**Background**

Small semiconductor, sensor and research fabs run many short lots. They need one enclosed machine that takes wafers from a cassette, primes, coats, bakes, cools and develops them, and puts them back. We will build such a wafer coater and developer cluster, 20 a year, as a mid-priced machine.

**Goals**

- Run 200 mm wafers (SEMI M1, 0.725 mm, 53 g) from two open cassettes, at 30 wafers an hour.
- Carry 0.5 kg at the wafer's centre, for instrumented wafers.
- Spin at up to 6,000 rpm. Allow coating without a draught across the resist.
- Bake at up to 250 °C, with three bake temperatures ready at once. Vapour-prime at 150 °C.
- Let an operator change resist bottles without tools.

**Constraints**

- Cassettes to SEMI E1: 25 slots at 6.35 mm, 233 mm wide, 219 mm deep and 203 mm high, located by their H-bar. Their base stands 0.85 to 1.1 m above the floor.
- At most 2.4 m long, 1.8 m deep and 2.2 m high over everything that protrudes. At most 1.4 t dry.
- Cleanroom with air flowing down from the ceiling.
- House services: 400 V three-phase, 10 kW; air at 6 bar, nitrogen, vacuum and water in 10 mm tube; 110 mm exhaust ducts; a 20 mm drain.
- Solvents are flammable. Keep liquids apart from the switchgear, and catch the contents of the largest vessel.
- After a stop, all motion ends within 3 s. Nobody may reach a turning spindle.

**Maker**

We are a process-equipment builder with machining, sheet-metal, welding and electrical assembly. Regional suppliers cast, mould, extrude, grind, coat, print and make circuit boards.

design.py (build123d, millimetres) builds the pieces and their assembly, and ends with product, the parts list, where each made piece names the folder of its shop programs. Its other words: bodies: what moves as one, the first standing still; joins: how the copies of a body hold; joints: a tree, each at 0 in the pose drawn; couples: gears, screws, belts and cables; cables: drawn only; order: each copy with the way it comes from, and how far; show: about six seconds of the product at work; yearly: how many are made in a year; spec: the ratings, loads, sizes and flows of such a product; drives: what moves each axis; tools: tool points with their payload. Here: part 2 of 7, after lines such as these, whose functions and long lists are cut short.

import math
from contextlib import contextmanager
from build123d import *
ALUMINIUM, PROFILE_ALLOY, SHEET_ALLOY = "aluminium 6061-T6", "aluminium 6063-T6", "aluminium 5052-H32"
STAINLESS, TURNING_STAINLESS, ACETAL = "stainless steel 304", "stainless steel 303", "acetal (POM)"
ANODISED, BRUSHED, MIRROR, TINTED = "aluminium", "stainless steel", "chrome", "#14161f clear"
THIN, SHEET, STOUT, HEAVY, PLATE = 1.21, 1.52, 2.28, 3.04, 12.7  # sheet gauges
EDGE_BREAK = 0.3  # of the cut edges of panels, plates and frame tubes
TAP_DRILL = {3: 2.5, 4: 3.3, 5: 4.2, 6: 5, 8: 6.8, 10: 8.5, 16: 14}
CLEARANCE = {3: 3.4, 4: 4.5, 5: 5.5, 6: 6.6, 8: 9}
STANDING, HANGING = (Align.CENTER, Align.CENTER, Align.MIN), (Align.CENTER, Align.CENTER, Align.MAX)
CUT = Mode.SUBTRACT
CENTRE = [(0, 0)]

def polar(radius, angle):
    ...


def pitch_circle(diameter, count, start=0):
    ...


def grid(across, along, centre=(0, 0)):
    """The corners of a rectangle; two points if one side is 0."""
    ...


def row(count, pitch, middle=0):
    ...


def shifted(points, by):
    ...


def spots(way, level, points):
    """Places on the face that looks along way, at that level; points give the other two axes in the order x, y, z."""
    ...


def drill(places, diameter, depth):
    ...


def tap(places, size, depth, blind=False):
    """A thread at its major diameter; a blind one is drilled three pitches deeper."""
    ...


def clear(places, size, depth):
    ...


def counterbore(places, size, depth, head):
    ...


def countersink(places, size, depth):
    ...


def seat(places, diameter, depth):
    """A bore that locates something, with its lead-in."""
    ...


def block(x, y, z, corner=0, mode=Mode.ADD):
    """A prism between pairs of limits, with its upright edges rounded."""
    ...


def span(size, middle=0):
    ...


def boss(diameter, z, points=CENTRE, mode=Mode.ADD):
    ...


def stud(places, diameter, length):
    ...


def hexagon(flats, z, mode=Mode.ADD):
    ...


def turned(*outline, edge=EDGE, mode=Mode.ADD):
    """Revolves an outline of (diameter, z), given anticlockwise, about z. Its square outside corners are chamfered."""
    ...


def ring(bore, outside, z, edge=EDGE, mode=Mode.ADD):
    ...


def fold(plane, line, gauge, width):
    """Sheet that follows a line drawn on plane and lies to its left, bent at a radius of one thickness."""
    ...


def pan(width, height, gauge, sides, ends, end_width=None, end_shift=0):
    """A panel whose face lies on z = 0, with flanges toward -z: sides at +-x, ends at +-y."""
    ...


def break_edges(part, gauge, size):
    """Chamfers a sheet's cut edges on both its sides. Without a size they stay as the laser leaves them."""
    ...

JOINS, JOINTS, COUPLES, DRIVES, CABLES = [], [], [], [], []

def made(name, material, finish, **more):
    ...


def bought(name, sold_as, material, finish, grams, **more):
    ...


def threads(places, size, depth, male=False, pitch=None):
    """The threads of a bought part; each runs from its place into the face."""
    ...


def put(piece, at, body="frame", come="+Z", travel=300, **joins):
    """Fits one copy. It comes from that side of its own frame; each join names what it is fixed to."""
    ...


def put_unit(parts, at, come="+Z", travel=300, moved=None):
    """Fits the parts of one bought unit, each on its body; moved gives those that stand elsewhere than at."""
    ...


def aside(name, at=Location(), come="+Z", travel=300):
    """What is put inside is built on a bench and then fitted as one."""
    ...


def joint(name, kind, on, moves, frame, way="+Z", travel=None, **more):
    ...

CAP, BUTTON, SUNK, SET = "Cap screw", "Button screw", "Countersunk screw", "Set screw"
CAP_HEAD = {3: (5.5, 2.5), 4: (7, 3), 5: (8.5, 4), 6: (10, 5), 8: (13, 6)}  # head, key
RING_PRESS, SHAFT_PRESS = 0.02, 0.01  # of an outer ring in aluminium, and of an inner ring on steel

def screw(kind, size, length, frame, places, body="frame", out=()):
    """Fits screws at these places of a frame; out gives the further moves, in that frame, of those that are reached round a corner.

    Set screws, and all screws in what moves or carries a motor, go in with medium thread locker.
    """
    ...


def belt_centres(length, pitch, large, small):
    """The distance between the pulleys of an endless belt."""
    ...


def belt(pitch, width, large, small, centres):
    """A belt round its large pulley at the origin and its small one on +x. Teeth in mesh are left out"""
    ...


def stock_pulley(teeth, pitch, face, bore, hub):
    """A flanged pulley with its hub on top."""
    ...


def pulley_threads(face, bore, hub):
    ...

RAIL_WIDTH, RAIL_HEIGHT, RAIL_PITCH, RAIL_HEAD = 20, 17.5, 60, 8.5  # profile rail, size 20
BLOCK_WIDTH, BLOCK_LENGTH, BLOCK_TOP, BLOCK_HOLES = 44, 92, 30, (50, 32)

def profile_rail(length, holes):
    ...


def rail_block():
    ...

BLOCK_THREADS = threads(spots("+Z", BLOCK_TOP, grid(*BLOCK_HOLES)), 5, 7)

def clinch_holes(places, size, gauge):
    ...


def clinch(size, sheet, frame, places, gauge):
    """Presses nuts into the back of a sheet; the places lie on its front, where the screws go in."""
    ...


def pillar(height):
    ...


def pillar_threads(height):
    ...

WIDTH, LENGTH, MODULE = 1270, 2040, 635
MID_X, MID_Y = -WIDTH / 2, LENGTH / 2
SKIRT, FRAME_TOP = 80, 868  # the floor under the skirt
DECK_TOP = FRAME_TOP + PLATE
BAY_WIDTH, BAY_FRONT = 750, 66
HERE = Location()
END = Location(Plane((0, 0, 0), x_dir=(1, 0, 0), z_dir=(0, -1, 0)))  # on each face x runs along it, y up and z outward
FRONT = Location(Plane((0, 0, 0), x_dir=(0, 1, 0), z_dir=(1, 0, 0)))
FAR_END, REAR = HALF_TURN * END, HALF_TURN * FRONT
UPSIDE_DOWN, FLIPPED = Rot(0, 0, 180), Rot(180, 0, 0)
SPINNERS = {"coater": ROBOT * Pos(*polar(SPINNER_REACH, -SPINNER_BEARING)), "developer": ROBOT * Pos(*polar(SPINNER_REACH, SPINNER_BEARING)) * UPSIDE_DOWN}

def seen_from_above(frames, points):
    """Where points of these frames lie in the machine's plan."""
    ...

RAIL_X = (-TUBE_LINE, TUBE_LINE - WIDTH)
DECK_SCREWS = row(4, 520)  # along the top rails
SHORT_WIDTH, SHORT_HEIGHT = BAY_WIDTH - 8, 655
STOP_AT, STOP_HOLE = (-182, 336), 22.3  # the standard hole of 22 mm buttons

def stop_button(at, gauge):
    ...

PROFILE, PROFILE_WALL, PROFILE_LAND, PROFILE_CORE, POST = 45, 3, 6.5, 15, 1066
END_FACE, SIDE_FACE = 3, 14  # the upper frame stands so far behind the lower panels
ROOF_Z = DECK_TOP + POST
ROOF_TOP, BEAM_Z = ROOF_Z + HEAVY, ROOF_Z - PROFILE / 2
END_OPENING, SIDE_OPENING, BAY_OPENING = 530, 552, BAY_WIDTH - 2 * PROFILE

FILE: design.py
END_LINE, SIDE_LINE, BAY_LINE = END_FACE + PROFILE / 2, -SIDE_FACE - PROFILE / 2, BAY_FRONT - PROFILE / 2
END_BAYS = (-SIDE_FACE - PROFILE - END_OPENING / 2, SIDE_FACE + PROFILE + END_OPENING / 2 - WIDTH)
SIDE_BAYS = (END_FACE + PROFILE + SIDE_OPENING / 2, LENGTH - END_FACE - PROFILE - SIDE_OPENING / 2)
BAY_POSTS = span(BAY_OPENING + PROFILE, MID_Y)
BEAM_SCREWS = row(2, 300)
DOOR_Z, DOOR_HINGES = DECK_TOP + (POST - PROFILE) / 2, row(2, 672)
HINGE_SCREWS = row(2, 36)
CATCH_SCREWS = row(2, 24)
TOWER_LEAD_WAY, TOWER_LEAD_HOLE = 708, 12  # through the beam over the load doors
FAR_CATCH = 200  # from the middle of the developer's door

# Each post: piece, place, and the turn that brings its drilled side to the door
POSTS = [("Door post", (x + side * (END_OPENING + PROFILE) / 2, END_LINE), 90 + 90 * side) for x in END_BAYS for side in (-1, 1)]
POSTS += [("Post", (x, LENGTH - END_LINE), 0) for _, (x, _), _ in POSTS]
POSTS += [("Post", (x, y), 0) for x in (SIDE_LINE, -WIDTH - SIDE_LINE) for y in span(BAY_WIDTH + PROFILE, MID_Y) if x < MID_X or y < MID_Y]
POSTS += [("Door post", (SIDE_LINE, MID_Y + (BAY_WIDTH + PROFILE) / 2), 90), ("Tower post", (BAY_LINE, BAY_POSTS[0]), 90), ("Door post", (BAY_LINE, BAY_POSTS[1]), 270)]
POSTS += [("Post", (BAY_LINE - PROFILE, y), 0) for y in BAY_POSTS]

# Each beam, on its face's frame with the beam's middle as origin
BEAMS = [("End beam", face * Pos(x, BEAM_Z, -END_LINE)) for face in (END, FAR_END) for x in END_BAYS]
BEAMS += [("Side beam", face * Pos(y, BEAM_Z, SIDE_LINE)) for face in (FRONT, REAR) for y in SIDE_BAYS]
BEAMS += [("Bay beam", FRONT * Pos(MID_Y, BEAM_Z, BAY_LINE)), ("Rear beam", REAR * Pos(MID_Y, BEAM_Z, SIDE_LINE))]
BEAM_HOLES = seen_from_above([at for _, at in BEAMS], [(u, 0, 0) for u in BEAM_SCREWS])
ROOF_BEAM, ROOF_BEAM_SCREWS = WIDTH - 2 * (SIDE_FACE + PROFILE), row(4, 370)  # they carry the shelves' inner hangers
ROOF_BEAMS = [END * Pos(MID_X, BEAM_Z, -y) for y in span(BAY_WIDTH + PROFILE, MID_Y)]
BEAMS += [("Roof beam", at) for at in ROOF_BEAMS]
BEAM_HOLES += seen_from_above(ROOF_BEAMS, [(u, 0, 0) for u in ROOF_BEAM_SCREWS])

UPPER_WIDTH, UPPER_SHIFT, UPPER_SIDES, UPPER_ENDS, UPPER_FLANGE = 610, 14, 13, 50, 500
UPPER_HEIGHT = ROOF_TOP + SHEET - DECK_TOP
UPPER_Z = DECK_TOP + UPPER_HEIGHT / 2
UPPER_PANELS = [("Console panel", FRONT * Pos(SIDE_BAYS[0], UPPER_Z)), ("Wide upper panel", REAR * Pos(MID_Y, UPPER_Z))]
UPPER_PANELS += [(f"{hand} upper panel", REAR * Pos(y, UPPER_Z)) for y, hand in zip(SIDE_BAYS, ("Left", "Right"))]
UPPER_PANELS += [(f"{hand} upper panel", FAR_END * Pos(x, UPPER_Z, SIDE_FACE - END_FACE)) for x, hand in zip(END_BAYS, ("Left", "Right"))]
UPPER_HOLES = seen_from_above([at for _, at in UPPER_PANELS], [(u, 0, SIDE_LINE) for u in BEAM_SCREWS])
DECK_HOLES = [(x, MID_Y + y) for x in RAIL_X for y in DECK_SCREWS]
LOCK_AT = FRONT * Pos(MID_Y, DECK_TOP, BAY_LINE) * UPSIDE_DOWN
STRIP_SCREWS = [(20, y) for y in row(3, 260, MID_Y)]


def profile_section():
    """Closed cleanroom profile 45 x 45 with crossed webs, a core hole for M8, and a thick land for threads along each face."""
    with BuildSketch() as webs:
        for turn in (45, -45):
            Rectangle(2 * PROFILE, PROFILE_WALL, rotation=turn)
        Circle(PROFILE_CORE / 2)
        with PolarLocations(PROFILE / 2, 4):
            Rectangle(2 * PROFILE_LAND, 10)
    with BuildSketch() as voids:
        Rectangle(PROFILE - 2 * PROFILE_WALL, PROFILE - 2 * PROFILE_WALL)
        add(webs.sketch, mode=CUT)
        fillet(voids.vertices(), 0.8)
    with BuildSketch() as section:
        RectangleRounded(PROFILE, PROFILE, 2)
        add(voids.sketch, mode=CUT)
        Circle(TAP_DRILL[8] / 2, mode=CUT)
    return section.sketch


def post(hinges=False):
    extrude(profile_section(), POST)
    tap(spots("+Z", POST, CENTRE) + spots("-Z", 0, CENTRE), 8, 22)
    if hinges:
        tap(spots("+X", PROFILE / 2, [(0, DOOR_Z - DECK_TOP + z + dz) for z in DOOR_HINGES for dz in HINGE_SCREWS]), 4, PROFILE_LAND)


def beam(length, catch=None, screws=BEAM_SCREWS):
    """Lies along x, with y up."""
    extrude(Plane.YZ * profile_section(), length / 2, both=True)
    tap(spots("+Y", PROFILE / 2, [(u, 0) for u in screws]), 5, PROFILE_LAND)
    if catch is not None:
        tap(spots("-Y", -PROFILE / 2, [(catch + u, 0) for u in CATCH_SCREWS]), 4, PROFILE_LAND)


@made("Post", PROFILE_ALLOY, ANODISED)
def make_post():
    with BuildPart() as part:
        post()
    return part.part


@made("Door post", PROFILE_ALLOY, ANODISED)
def make_door_post():
    with BuildPart() as part:
        post(hinges=True)
    return part.part


@made("Tower post", PROFILE_ALLOY, ANODISED)
def make_tower_post():
    with BuildPart() as part:
        post(hinges=True)
        tap(spots("-Y", -PROFILE / 2, [(0, z - DECK_TOP) for z in TOWER_SCREWS + RELEASE_SCREWS]), 5, PROFILE_LAND)
        tap(spots("-X", -PROFILE / 2, [(0, KNUCKLE_Z - DECK_TOP)]), 6, PROFILE_LAND)
    return part.part


@made("End beam", PROFILE_ALLOY, ANODISED)
def make_end_beam():
    with BuildPart() as part:
        beam(END_OPENING, 0)
    return part.part


@made("Side beam", PROFILE_ALLOY, ANODISED)
def make_side_beam():
    with BuildPart() as part:
        beam(SIDE_OPENING, FAR_CATCH)
        tap(spots("+Z", PROFILE / 2, shifted(BUTTON_BOX_SCREWS, (BUTTON_BOX_AT, 0))), 4, PROFILE_LAND)
    return part.part


@made("Bay beam", PROFILE_ALLOY, ANODISED)
def make_bay_beam():
    with BuildPart() as part:
        beam(BAY_OPENING)
        drill(spots("+Z", PROFILE / 2, [(TOWER_LEAD_WAY - MID_Y, 0)]), TOWER_LEAD_HOLE, PROFILE)
    return part.part


@bought("Sleeve grommet", "sleeve grommet for a hole of 12, bore 10, grip 45", "rubber EPDM", "black rubber", 2)
def make_sleeve_grommet():
    hole, bore, groove = TOWER_LEAD_HOLE, 10, -PROFILE - 0.06
    with BuildPart() as part:
        turned((bore, groove - 2), (hole - 1, groove - 2), (hole + 1.2, groove), (hole, groove), (hole, 0), (16, 0), (15, 1.5), (bore, 1.5), edge=0)
    return part.part


@made("Rear beam", PROFILE_ALLOY, ANODISED)
def make_rear_beam():
    with BuildPart() as part:
        beam(BAY_WIDTH)
    return part.part


@made("Roof beam", PROFILE_ALLOY, ANODISED)
def make_roof_beam():
    with BuildPart() as part:
        beam(ROOF_BEAM, screws=ROOF_BEAM_SCREWS)
    return part.part


def plan_with_bay(side, end, thickness):
    with BuildSketch() as plan:
        with Locations((MID_X, MID_Y)):
            Rectangle(WIDTH - 2 * side, LENGTH - 2 * end)
        with Locations((0, MID_Y)):
            Rectangle(2 * BAY_FRONT, BAY_WIDTH)
        fillet(plan.vertices(), 2)
    extrude(plan.sketch, thickness)


@made("Deck", ALUMINIUM, ANODISED)
def make_deck(edge=EDGE_BREAK):
    top = lambda points: spots("+Z", PLATE, points)
    with BuildPart() as part:
        plan_with_bay(2, 2, PLATE)
        block([MID_X + x for x in ROBOT_WELL[0]], [MID_Y + y for y in ROBOT_WELL[1]], (0, PLATE), corner=6, mode=CUT)
        break_edges(part, PLATE, edge)
        for centres, diameter in DECK_WAYS:
            drill(top(centres), diameter, PLATE)
        countersink(spots("-Z", 0, [at for _, at, _ in POSTS]), 8, PLATE)
        countersink(top(DECK_HOLES), 6, PLATE)
        countersink(top(STRIP_SCREWS), 6, PLATE)
        countersink(top(CROSS_BULKHEAD_TOP), 4, PLATE)
        tap(top(seen_from_above([LOCK_AT], [(u, 0, 0) for u in CATCH_SCREWS])), 4, PLATE)
        tap(top(UPPER_HOLES), 5, PLATE)
        for size, points in DECK_THREADS.items():
            tap(top(points), size, PLATE)
    return part.part


@made("Roof frame", SHEET_ALLOY, ANODISED)  # open for the cleanroom's downflow
def make_roof_frame(edge=EDGE_BREAK):
    with BuildPart() as part:
        plan_with_bay(SIDE_FACE, END_FACE, HEAVY)
        block((75 - WIDTH, -40), span(BAY_WIDTH - 60, MID_Y), (0, HEAVY), corner=25, mode=CUT)
        for y in SIDE_BAYS:
            block(span(END_OPENING - 30, END_BAYS[1]), span(SIDE_OPENING - 30, y), (0, HEAVY), corner=25, mode=CUT)
        for x, y in seen_from_above(SPINNERS.values(), [SHELF_AT]):
            block(span(SHELF[0] - 110, x), span(SHELF[1] - 110, y), (0, HEAVY), corner=25, mode=CUT)
        break_edges(part, HEAVY, edge)
        countersink(spots("+Z", HEAVY, seen_from_above(SPINNERS.values(), HANGERS)), 4, HEAVY)
        clear(spots("+Z", HEAVY, [at for _, at, _ in POSTS]), 8, HEAVY)
        clear(spots("+Z", HEAVY, BEAM_HOLES), 5, HEAVY)
    return part.part


def upper_panel(part, width, shift, edge):
    """Its origin is the middle of the opening that it covers. It stands over two screw heads, and is screwed to the roof."""
    relief = 4 * SHEET + 1
    left, right, half = shift - width / 2, shift + width / 2, UPPER_HEIGHT / 2
    fold(Plane.XZ, [(right, -UPPER_SIDES), (right, 0), (left, 0), (left, -UPPER_SIDES)], SHEET, UPPER_HEIGHT - relief)
    fold(Plane.YZ, [(half, -UPPER_ENDS), (half, 0), (-half, 0), (-half, -UPPER_ENDS)], SHEET, UPPER_FLANGE)
    break_edges(part, SHEET, edge)
    holes = [(u, SIDE_LINE) for u in BEAM_SCREWS]
    clear(spots("+Y", half, holes), 5, SHEET)
    drill(spots("-Y", -half, holes), CAP_HEAD[5][0] + 0.5, SHEET)


@made("Left upper panel", STAINLESS, MIRROR)
def make_left_upper_panel(edge=EDGE_BREAK):
    with BuildPart() as part:
        upper_panel(part, UPPER_WIDTH, UPPER_SHIFT, edge)
    return part.part


@made("Right upper panel", STAINLESS, MIRROR)
def make_right_upper_panel(edge=EDGE_BREAK):
    with BuildPart() as part:
        upper_panel(part, UPPER_WIDTH, -UPPER_SHIFT, edge)
    return part.part


@made("Wide upper panel", STAINLESS, MIRROR)
def make_wide_upper_panel(edge=EDGE_BREAK):
    with BuildPart() as part:
        upper_panel(part, BAY_WIDTH, 0, edge)
    return part.part


POST_TIES, BEAM_TIES = (1014, 1220, 1843, 1880), (-1077, -972, -874)
TIE_THICK, TIE_WIDTH, TIED_ROOF = 1, 7, 60


def cable_tie(across, along):
    block(span(across + 2 * TIE_THICK), span(along + 2 * TIE_THICK), span(TIE_WIDTH), corner=TIE_THICK + 0.5)
    block(span(9), (along / 2, along / 2 + 6), span(9))
    block(span(across), span(along), span(9), mode=CUT)


@bought("Post tie", "cable tie 7 x 250", "PA6", "white plastic", 2, flexible=True)
def make_post_tie():
    with BuildPart() as part:
        cable_tie(PROFILE, PROFILE)
    return part.part


@bought("Beam tie", "cable tie 7 x 300", "PA6", "white plastic", 2.5, flexible=True)
def make_beam_tie():
    with BuildPart() as part:
        cable_tie(PROFILE + HEAVY, TIED_ROOF)
    return part.part


def fit_ties():
    for z in POST_TIES:
        put("Post tie", Pos(*POSTS[3][1], z), come="tied", tie="Door post-4")
    for x in BEAM_TIES:
        put("Beam tie", Pos(x, END_FACE + TIED_ROOF / 2, BEAM_Z + HEAVY / 2) * Rot(0, 90, 0), come="tied", tie="End beam-2")


def lay_deck():
    with aside("deck", travel=600):
        put("Deck", Pos(0, 0, FRAME_TOP))
        for piece, (x, y) in DECK_ENTRIES:
            put(piece, Pos(x, y, DECK_TOP), travel=30, snap="Deck-1")
        for piece, at, turn in POSTS:
            put(piece, Pos(*at, DECK_TOP) * Rot(0, 0, turn), travel=1100)
        screw(SUNK, 8, 30, HERE, spots("-Z", FRAME_TOP, [at for _, at, _ in POSTS]))
        for at in DECK_SPIGOTS:
            put("Deck spigot", at, come="-Z")
            screw(BUTTON, 5, 12, at, spots("-Z", -SPIGOT_FLANGE[2], SPIGOT_SCREWS))
        for at in CABLE_TRAYS:
            put("Cable tray", at, come="-Z")
            screw(BUTTON, 5, 12, at, spots("-Z", FRAME_TOP - 3, CABLE_TRAY_SCREWS))
    screw(SUNK, 6, 25, HERE, spots("+Z", DECK_TOP, DECK_HOLES))
    screw(SUNK, 4, 20, HERE, spots("+Z", DECK_TOP, CROSS_BULKHEAD_TOP))
    screw(CAP, 5, 10, HERE, spots("+Z", DECK_TOP, UPPER_HOLES))
    fit_lock(LOCK_AT)


def lay_roof():
    under_panels = lambda p: any(math.dist(p, q) < 1 for q in UPPER_HOLES)
    with aside("roof", travel=900):
        put("Roof frame", Pos(0, 0, ROOF_Z))
        for piece, at in BEAMS:
            fitted = put(piece, at, come="-Y")
            if piece == "Bay beam":
                put("Sleeve grommet", at * Pos(TOWER_LEAD_WAY - MID_Y, 0, PROFILE / 2), travel=60, snap=fitted)
        screw(BUTTON, 5, 10, HERE, spots("+Z", ROOF_TOP, [p for p in BEAM_HOLES if not under_panels(p)]))
        for at in TOP_LOCKS:
            fit_lock(at)
        for name, frame in SPINNERS.items():
            hang_shelf(name, frame)
    screw(CAP, 8, 20, HERE, spots("+Z", ROOF_TOP, [at for _, at, _ in POSTS]))


def hang_upper_panels():
    lifted_on = [(0, 6, 0), (0, 0, 300)]
    for piece, at in UPPER_PANELS:
        if piece == "Console panel":
            with aside("console", at, lifted_on):
                build_console(put(piece, at))
        else:
            put(piece, at, come=lifted_on)
    screw(BUTTON, 5, 12, HERE, spots("+Z", ROOF_TOP + SHEET, UPPER_HOLES))


# ======================================================================================================================
# Doors. A door's frame lies on its post's side, at the post's outer face and half height; x runs into the opening.
# ======================================================================================================================

PANE, PANE_SET, DOOR_GAP, DOOR_HEIGHT = 5, 2, 3, POST - PROFILE - 6
PANE_Z = (-PANE_SET - PANE, -PANE_SET)
END_DOOR, LOAD_DOOR, WIDE_DOOR = END_OPENING / 2 - 2, BAY_OPENING / 2 - 2, SIDE_OPENING - DOOR_GAP  # from the post to the free edge
DOOR_PIN, TONGUE, HINGE_NOTCH = (4.5, 3), (40, 26), 8
HANDLE, HANDLE_SCREWS, HANDLE_SET = (24, 102, 28), row(2, 76), 32
STRIKE, STRIKE_SET, CLIP = (40, 30), 44, 1.2
CATCH_LENGTH, CATCH_HEIGHT, CATCH_EAR = 140, 16, 4


def door_leaf(reach):
    block((DOOR_GAP, reach), span(DOOR_HEIGHT), PANE_Z, corner=2)
    for y in DOOR_HINGES:
        block((-HINGE_NOTCH, HINGE_NOTCH), span(TONGUE[1] + 2, y), PANE_Z, corner=1, mode=CUT)
    drill(spots("+Z", PANE_Z[1], [(reach - HANDLE_SET, y) for y in HANDLE_SCREWS]), 5, PANE)


@made("End door", "acrylic", TINTED)
def make_end_door():
    with BuildPart() as part:
        door_leaf(END_DOOR)
    return part.part


@made("Load door", "acrylic", TINTED)
def make_load_door():
    with BuildPart() as part:
        door_leaf(LOAD_DOOR)
    return part.part


@made("Wide door", "acrylic", TINTED)
def make_wide_door():
    with BuildPart() as part:
        door_leaf(WIDE_DOOR)
    return part.part


DOOR_HINGE = "clamp hinge 55 for 5 mm inset panes"
DOOR_HINGE_SCREWS = spots("+X", 2, [(y, -PROFILE / 2) for y in HINGE_SCREWS])


@bought("Door hinge base", DOOR_HINGE, "zinc", "nickel", 30)
def make_door_hinge_base():
    with BuildPart() as part:
        block((0, 2), span(55), (-PROFILE / 2 - 7, 0))
        for start in (-27.5, TONGUE[1] / 2 + 0.1):
            stud(spots("+Y", start, [DOOR_PIN]), 8, 14.4)
            block((0, DOOR_PIN[0]), (start, start + 14.4), (-1, DOOR_PIN[1] + 1))
        stud(spots("+Y", -TONGUE[1] / 2 - 1, [DOOR_PIN]), 4, TONGUE[1] + 2)
        clear(DOOR_HINGE_SCREWS, 4, 2)
    return part.part


@bought("Door hinge leaf", DOOR_HINGE, "zinc", "nickel", 28)
def make_door_hinge_leaf():
    length, height = TONGUE
    with BuildPart() as part:
        block((DOOR_PIN[0], length - height / 2), span(height), (PANE_Z[0] - 2.5, 1))
        boss(height, (PANE_Z[0] - 2.5, 1), [(length - height / 2, 0)])
        stud(spots("+Y", -height / 2, [DOOR_PIN]), 7.4, height)
        block((HINGE_NOTCH, length), span(height), PANE_Z, mode=CUT)
        drill(spots("+Y", height / 2, [DOOR_PIN]), 4.1, height)
    return part.part


@bought("Door handle", "bow handle 102, M4", "PA6", "black plastic", 26, threads=threads(spots("-Z", 0, [(0, y) for y in HANDLE_SCREWS]), 4, 10))
def make_door_handle():
    width, length, height = HANDLE
    with BuildPart() as part:
        with BuildSketch(Plane.YZ) as bow:
            Rectangle(length, height, align=(Align.CENTER, Align.MIN))
            Rectangle(length - 40, height - 9, align=(Align.CENTER, Align.MIN), mode=CUT)
            fillet(bow.vertices().filter_by(lambda v: v.Y > 1), 8)
        extrude(amount=width / 2, both=True)
        block(span(width), span(length), (0, height), corner=9, mode=Mode.INTERSECT)
        tap(spots("-Z", 0, [(0, y) for y in HANDLE_SCREWS]), 4, 10)
    return part.part


@bought("Strike clip", "clip-on strike plate 40 x 30 for 5 mm panes", "stainless steel 430", BRUSHED, 22)
def make_strike_clip():
    with BuildPart() as part:
        block(span(STRIKE[0]), (-STRIKE[1], CLIP), (PANE_Z[0] - CLIP, PANE_Z[1] + CLIP), corner=1)
        block(span(STRIKE[0]), (-STRIKE[1], 0), PANE_Z, mode=CUT)
    return part.part


CATCH_HOLES = spots("-Y", -CATCH_EAR, [(u, 0) for u in CATCH_SCREWS])


@bought("Door lock", "double electromagnetic guard lock 140, 2 x 100 N, with safety switch, 24 V 6 W", "steel", "black paint", 190)
def make_door_lock():
    face = PROFILE / 2 + PANE_Z[0] - CLIP
    with BuildPart() as part:
        block(span(CATCH_LENGTH), (-CATCH_HEIGHT, -1.5), (-9, face))
        block(span(42), (-CATCH_EAR, 0), (-9, face))
        block(span(42), (-CATCH_HEIGHT, -CATCH_EAR), (-9, face), mode=CUT)
        clear(CATCH_HOLES, 4, CATCH_EAR)
    return part.part


@bought("Door alarm", "magnetic door alarm, self-adhesive, with cells", "ABS", "white plastic", 55)
def make_door_alarm():
    with BuildPart() as part:
        block(span(36), span(100), (0, 18), corner=7)
        fillet(part.edges().group_by(Axis.Z)[-1], 3)
        drill(spots("+Z", 18, [(0, 30)]), 24, 0.8)  # sounder
    return part.part


@bought("Alarm magnet", "magnet for door alarm, self-adhesive", "ABS", "white plastic", 15)
def make_alarm_magnet():
    with BuildPart() as part:
        block(span(17), span(54), (0, 15), corner=3)
        fillet(part.edges().group_by(Axis.Z)[-1], 2)
    return part.part


# Each door: name, piece, face, its post's side, the side that the opening is on, set-back, reach, strike's height
DOORS = [(f"{name} door {hand}", "End door", END, x - side * END_OPENING / 2, side, -END_FACE, END_DOOR, 1)
         for name, x in zip(("coater", "stack"), END_BAYS) for hand, side in (("left", 1), ("right", -1))]
DOORS += [(f"load door {hand}", "Load door", FRONT, MID_Y - side * BAY_OPENING / 2, side, BAY_FRONT, LOAD_DOOR, -1) for hand, side in (("left", 1), ("right", -1))]
DOORS += [("developer door", "Wide door", FRONT, SIDE_BAYS[1] - SIDE_OPENING / 2, 1, -SIDE_FACE, WIDE_DOOR, 1)]
DOOR_SWING = {"coater door left": 171, "coater door right": 187, "stack door left": 187, "stack door right": 171,
              "load door left": 100, "load door right": 187, "developer door": 120}
ALARM = {"coater door left": ("Door alarm", 20, 1718), "coater door right": ("Alarm magnet", 10, 1723)}  # from the free edge, height
TOP_LOCKS = [END * Pos(x, ROOF_Z - PROFILE, -END_LINE) for x in END_BAYS] + [FRONT * Pos(SIDE_BAYS[1] + FAR_CATCH, ROOF_Z - PROFILE, SIDE_LINE)]


def fit_lock(at):
    put("Door lock", at, come="-Y")
    screw(CAP, 4, 10, at, CATCH_HOLES)


def hang_doors():
    for name, piece, face, post_side, side, depth, reach, strike in DOORS:
        at = face * Pos(post_side, DOOR_Z, depth) * (HERE if side > 0 else UPSIDE_DOWN)
        with aside(name, at):
            pane = put(piece, at, name)
            put("Door handle", at * Pos(reach - HANDLE_SET, 0, PANE_Z[1]), name)
            screw(BUTTON, 4, 12, at, spots("-Z", PANE_Z[0], [(reach - HANDLE_SET, y) for y in HANDLE_SCREWS]), name)
            put("Strike clip", at * Pos(reach - STRIKE_SET, 0) * (HERE if side == strike else UPSIDE_DOWN) * Pos(0, DOOR_HEIGHT / 2), name, "+Y", clamp=pane)
            for y in DOOR_HINGES:
                JOINS.append([put_unit({"Door hinge base": "frame", "Door hinge leaf": name}, at * Pos(0, y), "-X")[1], pane, "clamp"])
            if name in ALARM:
                alarm, set_in, height = ALARM[name]
                put(alarm, at * Pos(reach - set_in, side * (height - DOOR_Z), PANE_Z[1]), name, glue=pane)
        for y in DOOR_HINGES:
            screw(BUTTON, 4, 8, at * Pos(0, y), DOOR_HINGE_SCREWS)
        joint(name, "hinge", "frame", name, at * Pos(DOOR_PIN[0], 0, DOOR_PIN[1]), "-Y", (0, DOOR_SWING[name]), holds_by="hand")  # shut, its lock holds it


# ======================================================================================================================
# Console, signal tower and control strip
# ======================================================================================================================

TRAY_Y, TRAY_Z, TRAY_WIDTH, TRAY_REACH, TRAY_DROP, TRAY_SLOPE = 355, 1117, 500, 245, 92, 19
TRAY_RUN = TRAY_REACH / math.cos(math.radians(TRAY_SLOPE))
TRAY = FRONT * Pos(TRAY_Y, TRAY_Z)
TRAY_TOP = Rot(TRAY_SLOPE - 90, 0, 0)  # on it x runs across, y up the slope and z upward
TRAY_SCREWS, RIB, RIB_Z = grid(456, 52, (0, -46)), (50, 12), (900, 1890)  # the ribs behind the panel
TRAY_NOTCH, TRAY_NOTCH_AT = 30, (215, -60)
KEYBOARD, KEYBOARD_AT = (370, 140, 14), (-35, 80 - TRAY_RUN)
KEYBOARD_SCREWS = grid(300, 0)
MONITOR, MONITOR_TILT, MONITOR_BACK, BEZEL_DEPTH = (440, 280, 34), 6, 55, 16
MONITOR_Y, MONITOR_Z, MONITOR_REACH = 322, 1598, 72
MOUNT = FRONT * Pos(MONITOR_Y, MONITOR_Z)
SCREEN = Pos(0, 0, MONITOR_REACH) * Rot(MONITOR_TILT, 0, 0)
VESA, MOUNT_SCREWS = grid(100, 100), grid(50, 110)  # VESA 100
PULL, PULL_Y, PULL_Z = (48, 82), 76, 1405


def on_console(y, z, points=CENTRE):
    return shifted(points, (y - SIDE_BAYS[0], z - UPPER_Z))


@made("Console panel", STAINLESS, MIRROR)
def make_console_panel(edge=EDGE_BREAK):
    (pull_x, pull_y), = on_console(PULL_Y, PULL_Z)
    with BuildPart() as part:
        upper_panel(part, UPPER_WIDTH, UPPER_SHIFT, edge)
        clear(spots("+Z", 0, on_console(TRAY_Y, TRAY_Z, TRAY_SCREWS)), 6, SHEET)
        clear(spots("+Z", 0, on_console(MONITOR_Y, MONITOR_Z, MOUNT_SCREWS)), 5, SHEET)
        block(span(PULL[0] - 8, pull_x), span(PULL[1] - 8, pull_y), (-SHEET, 0), corner=4, mode=CUT)
    return part.part


@made("Console rib", ALUMINIUM, ANODISED)
def make_console_rib():
    """Spreads the load of a hand on the tray over the panel's height."""
    with BuildPart() as part:
        block(span(RIB[0]), (0, RIB[1]), RIB_Z)
        clear(spots("+Y", RIB[1], [(0, TRAY_Z + y) for _, y in TRAY_SCREWS[:2]]), 6, RIB[1])
    return part.part


@made("Keyboard tray", STAINLESS, BRUSHED)
def make_keyboard_tray(edge=EDGE_BREAK):
    top, half, lip = Plane(TRAY_TOP), TRAY_WIDTH / 2, 14
    nose = Vector(*polar(TRAY_RUN, 90 + TRAY_SLOPE))
    tip = nose + Vector(*polar(lip, TRAY_SLOPE))
    across = Plane(top.from_local_coords((0, -TRAY_RUN / 2 - 2, 0)), x_dir=(1, 0, 0), z_dir=-top.y_dir)
    with BuildPart() as part:
        fold(across, [(half, -TRAY_DROP - 20), (half, 0), (-half, 0), (-half, -TRAY_DROP - 20)], STOUT, TRAY_RUN - 12)
        with BuildSketch(Plane.YZ):  # the cheeks bear on the panel and taper to the nose
            Polygon((-TRAY_DROP, 0.2), (nose.X - 20, TRAY_REACH), (-3 * TRAY_DROP, TRAY_REACH), (-3 * TRAY_DROP, -60), (-10, -60), (-10, 0.2), align=None)
        extrude(amount=TRAY_WIDTH, both=True, mode=CUT)
        fold(Plane.YZ, [(-TRAY_DROP, 0), (0, 0), (nose.X, nose.Y), (tip.X, tip.Y)], STOUT, TRAY_WIDTH - 4 * STOUT - 1)
        drill([TRAY_TOP * at for at in spots("+Z", 0, [TRAY_NOTCH_AT])], TRAY_NOTCH, STOUT)
        break_edges(part, STOUT, edge)
        clinch_holes(spots("-Z", 0, TRAY_SCREWS), 6, STOUT)
        clear([TRAY_TOP * at for at in spots("+Z", 0, shifted(KEYBOARD_SCREWS, KEYBOARD_AT))], 3, STOUT)
    return part.part


@bought("Keyboard", "compact keyboard with trackball, 5 V", "ABS", "#ddd9b4 plastic", 560, threads=threads(spots("-Z", 0, KEYBOARD_SCREWS), 3, 6))
def make_keyboard():
    length, depth, height = KEYBOARD
    key, keys_x = 18, -42
    with BuildPart() as part:
        block(span(length), span(depth), (0, height), corner=6)
        with BuildSketch(Plane.XY.offset(height)):
            with Locations((keys_x, 6)), GridLocations(key, key + 1, 15, 5):
                Rectangle(key - 3, key - 3)
            with Locations(*[(x, -51) for k, x in enumerate(row(15, key, keys_x)) if not 3 < k < 9]):
                Rectangle(key - 3, key - 3)
            with Locations((keys_x - key, -51)):
                Rectangle(5 * key - 3, key - 3)
            with Locations(*grid(30, 0, (140, -38))):
                Rectangle(26, 20)
        extrude(amount=5)
        with Locations((140, 8, height - 1)):
            Sphere(12)
        tap(spots("-Z", 0, KEYBOARD_SCREWS), 3, 6)
    return part.part


DISPLAY = "19 inch LCD monitor, 230 V 35 W"
SCREEN_FACE, SCREEN_BACK, SCREEN_LAP = MONITOR_BACK - 4, MONITOR_BACK - 8, 5


def screen_layer(beyond, z, mode=Mode.ADD):
    """A slab that reaches beyond the bezel's window on all sides."""
    block(span(MONITOR[0] - 30 + 2 * beyond), span(MONITOR[1] - 34 + 2 * beyond, 2), z, mode=mode)


@bought("Monitor housing", DISPLAY, "ABS", "#222225 plastic", 2300, threads=threads(spots("-Z", 0, VESA), 4, 10))
def make_monitor_housing():
    width, height, depth = MONITOR
    with BuildPart() as part:
        for layer in ((MONITOR_BACK - depth, MONITOR_BACK - BEZEL_DEPTH - 1), (MONITOR_BACK - BEZEL_DEPTH, MONITOR_BACK)):  # back shell and bezel, with their seam
            block(span(width), span(height), layer, corner=5)
        block(span(width - 2), span(height - 2), (MONITOR_BACK - depth, MONITOR_BACK), corner=4)
        block(span(width - 130), span(height - 70), (0, MONITOR_BACK - depth), corner=25)
        with Locations(*[(x, y, MONITOR_BACK - depth) for x in row(2, width - 70) for y in row(12, 9, 60)]):
            Box(44, 3.5, 3, mode=CUT)  # vents
        screen_layer(0, (SCREEN_FACE, MONITOR_BACK), CUT)
        screen_layer(SCREEN_LAP + 1.5, (SCREEN_BACK - 1, SCREEN_FACE), CUT)
        stud(spots("+Z", MONITOR_BACK, [(x, 9 - height / 2) for x in row(4, 18, 175)]), 7, 1.5)
        tap(spots("-Z", 0, VESA), 4, 10)
    return part.part


@bought("Monitor screen", DISPLAY, "glass", "#38353c plastic", 1400)
def make_monitor_screen():
    with BuildPart() as part:
        screen_layer(SCREEN_LAP, (SCREEN_BACK, SCREEN_FACE))
    return part.part


@bought("Screen bed", DISPLAY, "rubber foam", "black rubber", 5)
def make_screen_bed():
    with BuildPart() as part:
        screen_layer(SCREEN_LAP, (SCREEN_BACK - 1, SCREEN_BACK))
        screen_layer(-SCREEN_LAP, (SCREEN_BACK - 1, SCREEN_BACK), CUT)
    return part.part

@bought("Monitor arm", "short tilting wall arm, VESA 100", "aluminium", "black paint", 650, threads=threads(spots("-Z", 0, MOUNT_SCREWS), 5, 8))
def make_monitor_arm():
    with BuildPart() as part:
        block(span(70), span(130), (0, 8), corner=8)
        block(span(36), span(44), (8, MONITOR_REACH - 22), corner=6)
        stud(spots("+X", -24, [(0, MONITOR_REACH - 24)]), 45, 48)
        with BuildSketch(Plane(SCREEN)):
            RectangleRounded(118, 118, 8)
            with Locations(*VESA):
                Circle(CLEARANCE[4] / 2, mode=CUT)
        extrude(amount=-4)
        tap(spots("-Z", 0, MOUNT_SCREWS), 5, 8)
    return part.part


@bought("Flush pull", "self-adhesive flush pull 48 x 82", "ABS", "#d9d6c4 plastic", 14)
def make_flush_pull():
    with BuildPart() as part:
        block(span(PULL[0]), span(PULL[1]), (0, 3), corner=6)
        block(span(PULL[0] - 8.6), span(PULL[1] - 8.6), (-12, 0), corner=4)
        block(span(PULL[0] - 12), span(PULL[1] - 12), (-10, 3), corner=3, mode=CUT)
    return part.part


def build_console(panel):
    put("Flush pull", FRONT * Pos(PULL_Y, PULL_Z), glue=panel)
    with aside("tray", TRAY):
        clinch(6, put("Keyboard tray", TRAY), TRAY, spots("-Z", 0, TRAY_SCREWS), STOUT)
        keyboard = TRAY * TRAY_TOP * Pos(*KEYBOARD_AT)
        put("Keyboard", keyboard)
        screw(BUTTON, 3, 6, keyboard, spots("-Z", -STOUT, KEYBOARD_SCREWS))
    for x, _ in TRAY_SCREWS[::2]:
        put("Console rib", Pos(-SHEET, TRAY_Y + x) * Rot(0, 0, 90), come="+Y")
    screw(BUTTON, 6, 20, TRAY, spots("-Z", -SHEET - RIB[1], TRAY_SCREWS))
    with aside("monitor", MOUNT):
        put("Monitor arm", MOUNT)
        put_unit({"Monitor housing": "frame", "Screen bed": "frame", "Monitor screen": "frame"}, MOUNT * SCREEN)
        screw(CAP, 4, 12, MOUNT * SCREEN, spots("-Z", -4, VESA))
    screw(BUTTON, 5, 8, MOUNT, spots("-Z", -SHEET, MOUNT_SCREWS))


TOWER_POST = FRONT * Pos(BAY_POSTS[0], 0, BAY_FRONT)
TOWER_Z, TOWER_SHIFT, TOWER_REACH, TOWER_D, TOWER_STEM, TOWER_LENS = 1752, -16, 46, 38, 215, 44
TOWER_SCREWS, RELEASE_SCREWS, RELEASE_Z, KNUCKLE_Z = [1775, 1800], [1855, 1905], 1880, 1925
TOWER_HOLES = grid(24, 0)
TOWER = "signal tower 38, three LED lamps, 24 V 3 W"
RELEASE_REACH, RELEASE_SIDE = 32, -20
BUTTON_BOX, BUTTON_BOX_AT, BUTTON_BOX_SCREWS = (84, 42, 40), -170, grid(64, 0)  # on the beam over the developer's door
BUTTON_BOX_FACE = FRONT * Pos(SIDE_BAYS[1] + BUTTON_BOX_AT, BEAM_Z, -SIDE_FACE)


@made("Tower bracket", STAINLESS, BRUSHED)
def make_tower_bracket():
    with BuildPart() as part:
        fold(Plane.YZ.offset(-14), [(TOWER_Z, 72), (TOWER_Z, 0), (TOWER_SCREWS[1] + 12, 0)], STOUT, 66)
        clear(spots("+Z", STOUT, [(0, z) for z in TOWER_SCREWS]), 5, STOUT)
        clear(spots("-Y", TOWER_Z, shifted(TOWER_HOLES, (TOWER_SHIFT, TOWER_REACH))), 4, STOUT)
        drill(spots("-Y", TOWER_Z, [(TOWER_SHIFT, TOWER_REACH)]), 9, STOUT)
    return part.part


@bought("Tower stem", TOWER, "aluminium", "#e4e2e2 paint", 210, threads=threads(spots("+Z", 0, TOWER_HOLES), 4, 10))
def make_tower_stem():
    with BuildPart() as part:
        turned((0, -TOWER_STEM), (TOWER_D, -TOWER_STEM), (TOWER_D, 0), (0, 0))
        tap(spots("+Z", 0, TOWER_HOLES), 4, 10)
    return part.part


def tower_lens(tier):
    top = -TOWER_STEM - tier * TOWER_LENS
    turned((0, top - TOWER_LENS), (TOWER_D, top - TOWER_LENS), (TOWER_D, top), (0, top), edge=1)


@bought("Red lamp", TOWER, "PC", "#b3202a plastic", 35)
def make_red_lamp():
    with BuildPart() as part:
        tower_lens(0)
    return part.part


@bought("Green lamp", TOWER, "PC", "#1f8a4c plastic", 35)
def make_green_lamp():
    with BuildPart() as part:
        tower_lens(1)
    return part.part


@bought("Amber lamp", TOWER, "PC", "#e08a1a plastic", 35)
def make_amber_lamp():
    with BuildPart() as part:
        tower_lens(2)
    return part.part


@made("Release bracket", STAINLESS, BRUSHED)
def make_release_bracket():
    plan = Plane((0, RELEASE_Z, 0), x_dir=(1, 0, 0), z_dir=(0, -1, 0))
    with BuildPart() as part:
        fold(plan, [(RELEASE_SIDE, RELEASE_REACH + 20), (RELEASE_SIDE, 0), (14, 0)], STOUT, 76)
        clear(spots("+Z", STOUT, [(0, z) for z in RELEASE_SCREWS]), 5, STOUT)
        drill(spots("-X", RELEASE_SIDE, [(RELEASE_Z, RELEASE_REACH)]), STOP_HOLE, STOUT)
    return part.part


@bought("Release button", "push button 22 mm, 1 NO, 24 V", "PA6", "#1d2233 plastic", 30, threads=threads(spots("+Z", 0, CENTRE), 22, 12, True, 1.5))
def make_release_button():
    with BuildPart() as part:
        turned((0, -12), (22, -12), (22, 0), (29, 0), (29, 9), (23, 9), (23, 14), (0, 15))
        block(span(15), span(15), (-28, -12), corner=2)
    return part.part


@bought("Button box", "stainless control box 84 x 42 with one push button, 1 NO, 24 V", STAINLESS, BRUSHED, 190)
def make_button_box():
    width, height, depth = BUTTON_BOX
    with BuildPart() as part:
        block(span(width), span(height), (0, depth), corner=4)
        turned((0, depth), (29, depth), (29, depth + 5), (23, depth + 5), (23, depth + 9), (0, depth + 10), edge=0)
        counterbore(spots("+Z", depth, BUTTON_BOX_SCREWS), 4, depth, depth - 4)
    return part.part


@bought("Swivel knuckle", "locking swivel knuckle 60 for a console arm", "zinc", "black paint", 380)
def make_swivel_knuckle():
    with BuildPart() as part:
        block(span(44), (-56, 20), (0, 10), corner=8)
        turned((0, 10), (52, 10), (60, 14), (60, 24), (52, 28), (38, 28), (36, 34), (0, 34), edge=0)
        counterbore(spots("+Z", 34, CENTRE), 6, 34, 26)
    return part.part


def fit_tower():
    put("Tower bracket", TOWER_POST)
    screw(BUTTON, 5, 8, TOWER_POST, spots("+Z", STOUT, [(0, z) for z in TOWER_SCREWS]))
    top = TOWER_POST * Pos(TOWER_SHIFT, TOWER_Z, TOWER_REACH) * Rot(-90, 0, 0)
    put_unit(dict.fromkeys(("Tower stem", "Red lamp", "Green lamp", "Amber lamp"), "frame"), top, "-Y")
    screw(BUTTON, 4, 10, top, spots("+Z", STOUT, TOWER_HOLES))
    put("Release bracket", TOWER_POST)
    screw(BUTTON, 5, 8, TOWER_POST, spots("+Z", STOUT, [(0, z) for z in RELEASE_SCREWS]))
    button = TOWER_POST * spots("-X", RELEASE_SIDE, [(RELEASE_Z, RELEASE_REACH)])[0]
    put("Release button", button)
    put("Button nut", button * Pos(0, 0, -STOUT), come="-Z")
    knuckle = END * Pos(BAY_LINE, KNUCKLE_Z, BAY_WIDTH / 2 - MID_Y)
    put("Swivel knuckle", knuckle)
    screw(CAP, 6, 16, knuckle, spots("+Z", 8, CENTRE))
    put("Button box", BUTTON_BOX_FACE)
    screw(CAP, 4, 10, BUTTON_BOX_FACE, spots("+Z", 4, BUTTON_BOX_SCREWS))


STRIP_HEIGHT, STRIP_DEPTH = 130, 78
STRIP = FRONT * Pos(MID_Y, FRAME_TOP - STRIP_HEIGHT / 2, BAY_FRONT)
STRIP_STOP, STRIP_KNOBS, STRIP_GLAND, STRIP_EARTH = (235, -10), [(-230, 32), (110, 32)], (-275, 0), [(-60, 18), (20, 18)]
STRIP_VENTS = [(x, y) for x in row(15, 28, -24) for y in row(3, 18, -28)]
STRIP_CABLE_HOLE = 20.4
STRIP_NUTS = spots("+Y", STRIP_HEIGHT / 2, [(y - MID_Y, x - BAY_FRONT) for x, y in STRIP_SCREWS])


@made("Control strip", STAINLESS, "#6c6e68 paint")
def make_control_strip(edge=EDGE_BREAK):
    with BuildPart() as part:
        pan(SHORT_WIDTH, STRIP_HEIGHT, STOUT, STRIP_DEPTH, STRIP_DEPTH)
        drill(spots("+Z", 0, STRIP_VENTS), 7, STOUT)
        break_edges(part, STOUT, edge)
        drill(spots("+Z", 0, [STRIP_STOP] + STRIP_KNOBS), STOP_HOLE, STOUT)
        drill(spots("+Z", 0, [STRIP_GLAND]), STRIP_CABLE_HOLE, STOUT)
        clear(spots("+Z", 0, STRIP_EARTH), 5, STOUT)
        clinch_holes(STRIP_NUTS, 6, STOUT)
    return part.part


@bought("Regulator", "panel pressure regulator 0 to 8 bar, green knob", "acetal", "#4fae8c plastic", 90, threads=threads(spots("+Z", 0, CENTRE), 22, 12, True, 1.5))
def make_regulator():
    with BuildPart() as part:
        turned((0, -40), (21, -40), (21, -12), (22, -12), (22, 0), (30, 0), (30, 8), (36, 10), (34, 48), (30, 50), (0, 50), edge=0)
        with PolarLocations(18.5, 10), Locations((0, 0, 14)):
            Cylinder(2.5, 40, align=STANDING, mode=CUT)
    return part.part


@bought("Earth socket", "earth bonding point M5, 4 mm socket", "brass", "#e2d21e plastic", 18, threads=threads(spots("+Z", 0, CENTRE), 5, 8, male=True))
def make_earth_socket():
    with BuildPart() as part:
        boss(5, (-8, 0))
        hexagon(19, (0, 6))
        turned((4, 6), (18, 6), (15, 30), (4, 30), edge=0)
    return part.part


@bought("Socket nut", "ISO4032 M5", STAINLESS, BRUSHED, 1.2)
def make_socket_nut():
    with BuildPart() as part:
        hexagon(8, (0, 4.7))
        tap(spots("+Z", 4.7, CENTRE), 5, 4.7)
    return part.part


@bought("Cable bush", "cable gland M20 x 1.5 with cord grip", "PA6", "white plastic", 6, threads=threads(spots("+Z", 0, CENTRE), 20, 10, True, 1.5))
def make_cable_bush():
    with BuildPart() as part:
        hexagon(24, (0, 6))
        turned((15, -10), (20, -10), (20, 6), (22, 6), (22, 12), (15, 14), edge=0)
        boss(15, (0, 6), mode=CUT)
    return part.part


@bought("Bush nut", "lock nut M20 x 1.5", "PA6", "white plastic", 2, threads=threads(spots("+Z", 0, CENTRE), 20, 6, False, 1.5))
def make_bush_nut():
    with BuildPart() as part:
        hexagon(26, (-6, 0))
        boss(20, (-6, 0), mode=CUT)
    return part.part


def cable_bush(at, gauge):
    put("Cable bush", at)
    put("Bush nut", at * Pos(0, 0, -gauge), come="-Z")


def fit_control_strip():
    with aside("control strip", STRIP):
        clinch(6, put("Control strip", STRIP), STRIP, STRIP_NUTS, STOUT)
        stop_button(STRIP * Pos(*STRIP_STOP), STOUT)
        for x, y in STRIP_KNOBS:
            put("Regulator", STRIP * Pos(x, y))
            put("Button nut", STRIP * Pos(x, y, -STOUT), come="-Z")
        for x, y in STRIP_EARTH:
            put("Earth socket", STRIP * Pos(x, y))
            put("Socket nut", STRIP * Pos(x, y, -STOUT) * FLIPPED, travel=30)
        cable_bush(STRIP * Pos(*STRIP_GLAND), STOUT)
    screw(SUNK, 6, 20, HERE, spots("+Z", DECK_TOP, STRIP_SCREWS))


# ======================================================================================================================
# Wafer robot, lift: a carriage on two rails and a ball screw hangs under the deck. All of the robot
# ======================================================================================================================

LIFT_STROKE, LIFT_DRAWN, SHOULDER_LOW = 400, 330, 910
SHOULDER_Z = SHOULDER_LOW + LIFT_DRAWN
BODY_X, BODY_WIDTH, SPINE_THICK = (-125, 65), 200, 20
ROBOT_WELL = ((BODY_X[0] - 3, BODY_X[1] + 6), span(BODY_WIDTH + 14))
SPINE_FACE = BODY_X[0] + SPINE_THICK
BASE_Z, BASE_THICK = 215, 20
BASE_TOP = BASE_Z + BASE_THICK
FLANGE_X, FLANGE_WIDTH, FLANGE_THICK = (-135, 75), 270, 15
FLANGE_SCREWS = grid(170, 242, (-30, 0))
SPINE_SCREWS = [(SPINE_FACE - SPINE_THICK / 2, y) for y in row(4, 52)]
LIFT_RAILS, LIFT_RAIL, LIFT_RAIL_Z, LIFT_RAIL_HOLES = row(2, 120), 530, 611, 9
LIFT_SCREW, LIFT_LEAD = (-28, 70), 10
LIFT_TEETH, LIFT_BELT = (40, 20), 225
LIFT_CENTRES = belt_centres(LIFT_BELT, 3, *LIFT_TEETH)
LIFT_MOTOR = (LIFT_SCREW[0] + LIFT_CENTRES, LIFT_SCREW[1])
LIFT_PULLEY_Z, MOTOR_SEAT = 190, 6
MOTOR_SCREWS, RETAINER_SCREWS, NUT_SCREWS = pitch_circle(46, 2, 45), pitch_circle(40, 3, 30), pitch_circle(38, 4, 45)
FAN_AT, FAN_SCREWS, ROBOT_CABLE_WAY = (-52, -40), grid(71.5, 71.5), (30, -60)
COVER_MIDDLE, COVER_HEIGHT = (BASE_Z + DECK_TOP - 1) / 2, DECK_TOP - 1 - BASE_Z
COVER_SCREWS = [(SPINE_FACE - SPINE_THICK / 2, z) for z in row(3, 270, COVER_MIDDLE)]
LIMIT_SWITCHES = [(-91, 373), (-91, 848)]  # they trip at the stroke's ends, 5 before the buffers
BUFFER_AT, BUFFER_HEIGHT, BUFFER_PILLAR = (-67.5, 20), 15, 105  # a buffer takes the carriage's 3 J in 5; the arm then still clears the flange by 4
SWITCH_SCREWS = row(2, 12)
GUARD_X, GUARD_Y, GUARD_DEPTH, GUARD_WALL = (-66, BODY_X[1]), span(58, LIFT_SCREW[1]), 34, 3
GUARD_SCREWS = grid(0, 36, (-59, LIFT_SCREW[1]))

COLUMN_D, COLUMN_WALL, COLUMN_LENGTH, COLUMN_GAP = 110, 4, 440, 1.5
COLUMN_Z = SHOULDER_Z - COLUMN_GAP - COLUMN_LENGTH
OUTPUT_Z, PILOT = 19, 1  # from the reducer's seat; each pilot goes so deep into its recess
REACH_SEAT, TURN_SEAT = SHOULDER_Z + PILOT - OUTPUT_Z, COLUMN_Z + PILOT - OUTPUT_Z
DRIVE_D, DRIVE_LENGTH, DRIVE_CAP = 103.8, 64, 8
SHELF_THICK, BACK_THICK, BACK_HEIGHT, CARRIAGE_WIDTH = 18, 15, 100, 196
CARRIAGE_Z = TURN_SEAT - DRIVE_LENGTH - DRIVE_CAP - SHELF_THICK
BACK_X = (SPINE_FACE + BLOCK_TOP, SPINE_FACE + BLOCK_TOP + BACK_THICK)
BACK_TO_BLOCKS = [p for y in LIFT_RAILS for p in grid(BLOCK_HOLES[1], BLOCK_HOLES[0], (y, BACK_HEIGHT / 2))]
BACK_TO_SHELF = [(y, SHELF_THICK / 2) for y in (-88, -25, 25, 88)]
DRIVE_MOUNT, CAP_SCREWS = pitch_circle(88, 4, 45), pitch_circle(88, 4)


@made("Robot spine", ALUMINIUM, ANODISED)
def make_robot_spine():
    face = lambda points: spots("+X", SPINE_FACE, points)
    with BuildPart() as part:
        block((BODY_X[0], SPINE_FACE), span(BODY_WIDTH), (BASE_TOP, DECK_TOP))
        tap(face([(y, z) for y in LIFT_RAILS for z in row(LIFT_RAIL_HOLES, RAIL_PITCH, LIFT_RAIL_Z)]), 5, SPINE_THICK)
        tap(face([(y, z + dz) for y, z in LIMIT_SWITCHES for dz in SWITCH_SCREWS]), 3, 8, blind=True)
        tap(spots("+Z", DECK_TOP, SPINE_SCREWS) + spots("-Z", BASE_TOP, SPINE_SCREWS), 8, 18, blind=True)
        tap(spots("+Y", BODY_WIDTH / 2, COVER_SCREWS) + spots("-Y", -BODY_WIDTH / 2, COVER_SCREWS), 4, 10, blind=True)
    return part.part


@made("Robot base", ALUMINIUM, ANODISED)
def make_robot_base():
    top = lambda points: spots("+Z", BASE_THICK, points)
    with BuildPart() as part:
        block(BODY_X, span(BODY_WIDTH), (0, BASE_THICK), corner=4)
        seat(top([LIFT_SCREW]), 28, 16)
        drill(top([LIFT_SCREW]), 24, BASE_THICK)
        tap(top(shifted(RETAINER_SCREWS, LIFT_SCREW)), 4, 10, blind=True)
        block(span(45, LIFT_MOTOR[0]), span(44, LIFT_MOTOR[1]), (MOTOR_SEAT, BASE_THICK), corner=5, mode=CUT)
        drill(top([LIFT_MOTOR]), 33, BASE_THICK)  # with 1.3 each way to tighten the belt
        drill(top(shifted(MOTOR_SCREWS, LIFT_MOTOR)), 6.6, BASE_THICK)
        tap(spots("-Z", 0, GUARD_SCREWS), 4, 9, blind=True)
        drill(top([FAN_AT]), 76, BASE_THICK)
        tap(top(shifted(FAN_SCREWS, FAN_AT)), 4, BASE_THICK)
        drill(top([ROBOT_CABLE_WAY]), 36, BASE_THICK)
        tap(top([BUFFER_AT]), 8, BASE_THICK)
        clear(top(SPINE_SCREWS), 8, BASE_THICK)
    return part.part


@made("Belt guard", ACETAL, "black plastic")
def make_belt_guard():
    with BuildPart() as part:
        block(GUARD_X, GUARD_Y, (-GUARD_DEPTH, 0), corner=9)
        block((GUARD_X[0] + 14, GUARD_X[1] - GUARD_WALL), (GUARD_Y[0] + GUARD_WALL, GUARD_Y[1] - GUARD_WALL), (GUARD_WALL - GUARD_DEPTH, 0), corner=7, mode=CUT)
        clear(spots("+Z", 0, GUARD_SCREWS), 4, GUARD_DEPTH)
    return part.part


@made("Robot flange", ALUMINIUM, ANODISED)
def make_robot_flange():
    with BuildPart() as part:
        block(FLANGE_X, span(FLANGE_WIDTH), (0, FLANGE_THICK), corner=12)
        drill(spots("+Z", FLANGE_THICK, CENTRE), COLUMN_D + 2, FLANGE_THICK)
        seat(spots("-Z", 0, [LIFT_SCREW]), 26, 11)
        tap(spots("-Z", 0, [BUFFER_AT]), 8, FLANGE_THICK)
        counterbore(spots("+Z", FLANGE_THICK, FLANGE_SCREWS + SPINE_SCREWS), 8, FLANGE_THICK, 8.5)
    return part.part


@made("Bearing retainer", STAINLESS, BRUSHED)
def make_bearing_retainer():
    with BuildPart() as part:
        ring(24, 52, (0, HEAVY), edge=0)
        clear(spots("+Z", HEAVY, RETAINER_SCREWS), 4, HEAVY)
    return part.part


@made("Robot cover", SHEET_ALLOY, ANODISED)
def make_robot_cover():
    """One half; the other is the same, upside down."""
    half, front = BODY_WIDTH / 2 + SHEET, BODY_X[1] + 2 + SHEET
    with BuildPart() as part:
        fold(Plane.XY.offset(COVER_MIDDLE), [(BODY_X[0], -half), (front, -half), (front, -0.3)], SHEET, COVER_HEIGHT)
        clear(spots("-Y", -half, COVER_SCREWS), 4, SHEET)
    return part.part


LIFT_GUIDE = "profile rail and carriage 20, long, 21.2 kN"


@bought("Lift rail", LIFT_GUIDE, "bearing steel", "ground steel", 1175)
def make_lift_rail():
    with BuildPart() as part:
        profile_rail(LIFT_RAIL, LIFT_RAIL_HOLES)
    return part.part


@bought("Lift block", LIFT_GUIDE, "bearing steel", "grey steel", 390, threads=BLOCK_THREADS)
def make_lift_block():
    with BuildPart() as part:
        rail_block()
    return part.part


def fit_rail(piece, at, holes, block_at, body):
    put(piece, at)
    screw(CAP, 5, 20, at, spots("+Z", RAIL_HEIGHT - RAIL_HEAD, [(u, 0) for u in row(holes, RAIL_PITCH)]))
    put("Lift block", block_at, body, "-X", 700)


BALL_SCREW, BALL_THREAD = "ball screw and nut 16 x 10, thread 646 long, 10.8 kN", DECK_TOP + 0.3 - BASE_TOP


@bought("Ball screw", BALL_SCREW, "bearing steel", "bright steel", 990, threads=threads(spots("+Z", -15, CENTRE), 12, 10, True, 1))
def make_ball_screw():
    with BuildPart() as part:
        turned((0, -47), (10, -47), (10, -25), (12, -25), (12, 0), (16, 0), (16, BALL_THREAD), (10 + SHAFT_PRESS, BALL_THREAD), (10 + SHAFT_PRESS, BALL_THREAD + 9),
               (0, BALL_THREAD + 9))
    return part.part


@bought("Ball nut", BALL_SCREW, "bearing steel", "grey steel", 241)
def make_ball_nut():
    with BuildPart() as part:
        turned((16.4, -10), (48, -10), (48, 0), (28, 0), (28, 47), (16.4, 47))
        block(span(50), span(40), (-10, 47), mode=Mode.INTERSECT)
        clear(spots("+Z", 0, NUT_SCREWS), 5, 10)
    return part.part


def lock_nut(bore, outside, height):
    """Its relieved face, on z = 0, bears on the inner ring alone."""
    turned((bore, 0), (bore + 3, 0), (bore + 3, 0.5), (outside, 0.5), (outside, height), (bore, height), edge=0.3)
    with PolarLocations(outside / 2, 4), Locations((0, 0, height)):
        Box(3, 3, height / 2, align=HANGING, mode=CUT)


@bought("Screw lock nut", "bearing lock nut M12 x 1", "steel C45", "blackened steel", 14, threads=threads(spots("+Z", 8, CENTRE), 12, 8, pitch=1))
def make_screw_lock_nut():
    with BuildPart() as part:
        lock_nut(12, 22, 8)
    return part.part


SERVO = "servo motor 48 V 100 W, 0.32 N m, 5000 rpm, with 24 V spring brake and 17 bit multi-turn encoder"


@bought("Lift motor", SERVO, "aluminium", "black paint", 430, threads=threads(spots("-Z", 0, MOTOR_SCREWS), 4, 8))
def make_lift_motor():
    with BuildPart() as part:
        block(span(40), span(40), (0, 64), corner=2.5)
        boss(30, (-2.5, 0))
        boss(8.1, (-2.5, 64), mode=CUT)
        tap(spots("-Z", 0, MOTOR_SCREWS), 4, 8)
    return part.part


@bought("Lift brake", SERVO, "steel", "grey steel", 190)
def make_lift_brake():
    with BuildPart() as part:
        block(span(40), span(40), (64, 98), corner=6)
        boss(8.1, (64, 98), mode=CUT)
    return part.part


@bought("Lift encoder", SERVO, "PBT-GF30", "red plastic", 45)
def make_lift_encoder():
    with BuildPart() as part:
        block(span(38), span(38), (98, 120), corner=8)
        block(span(16), (-28, 0), (102, 114))  # keyed socket
        boss(8.1, (98, 110), mode=CUT)
    return part.part


@bought("Lift motor shaft", SERVO, "steel", "bright steel", 60)
def make_lift_motor_shaft():
    with BuildPart() as part:
        turned((0, -25), (8, -25), (8, 109.9), (0, 109.9))
    return part.part


@bought("Screw pulley", "timing pulley HTD 3M, 40 teeth, 9 mm belt, bore 10, with set screws", "aluminium", ANODISED, 48, threads=pulley_threads(10, 10, 22))
def make_screw_pulley():
    with BuildPart() as part:
        stock_pulley(LIFT_TEETH[0], 3, 10, 10, 22)
    return part.part


@bought("Motor pulley", "timing pulley HTD 3M, 20 teeth, 9 mm belt, bore 8, with set screws", "aluminium", ANODISED, 12, threads=pulley_threads(10, 8, 20))
def make_motor_pulley():
    with BuildPart() as part:
        stock_pulley(LIFT_TEETH[1], 3, 10, 8, 20)
    return part.part


@bought("Lift belt", "timing belt HTD 3M, 9 wide, endless, 225 long", "rubber", "black rubber", 5, flexible=True)
def make_lift_belt():
    with BuildPart() as part:
        belt(3, 9, *LIFT_TEETH, LIFT_CENTRES)
    return part.part


@bought("Robot fan", "fan 80 x 25, 24 V 2 W", "PBT-GF30", "black plastic", 85)
def make_robot_fan():
    with BuildPart() as part:
        block(span(80), span(80), (-25, 0), corner=4)
        ring(34, 76, (-25, 0), edge=0, mode=CUT)
        with PolarLocations(27, 7), Locations(Location((0, 0, -12), (35, 0, 0))):
            Box(24, 20, 1.2)
        clear(spots("+Z", 0, FAN_SCREWS), 4, 25)
    return part.part


@bought("Lift buffer", "rubber buffer 25 x 15, M8, 70 Shore", "rubber NBR", "black rubber", 22, threads=threads(spots("+Z", 0, CENTRE), 8, 12, male=True))
def make_lift_buffer():
    with BuildPart() as part:
        turned((0, -12), (8, -12), (8, 0), (25, 0), (25, BUFFER_HEIGHT), (0, BUFFER_HEIGHT))
    return part.part


@bought("Buffer pillar", "hexagon pillar M8 x 105, male and female", "aluminium", ANODISED, 90, threads=pillar_threads(BUFFER_PILLAR))
def make_buffer_pillar():
    with BuildPart() as part:
        pillar(BUFFER_PILLAR)
    return part.part


@bought("Limit switch", "inductive proximity sensor, range 4 on any metal, 24 V", "PBT-GF30", "yellow plastic", 20)
def make_limit_switch():
    with BuildPart() as part:
        block(span(32), span(12), (0, 8), corner=1)
        block((-16, -10), span(12), (0, BLOCK_TOP - 1.5), corner=1)
        clear(spots("+Z", 8, [(u, 0) for u in SWITCH_SCREWS]), 3, 8)
    return part.part


@made("Carriage back", ALUMINIUM, ANODISED)
def make_carriage_back():
    with BuildPart() as part:
        block(BACK_X, span(CARRIAGE_WIDTH), (0, BACK_HEIGHT))
        countersink(spots("+X", BACK_X[1], BACK_TO_BLOCKS), 5, BACK_THICK)
        countersink(spots("-X", BACK_X[0], BACK_TO_SHELF), 5, BACK_THICK)
    return part.part
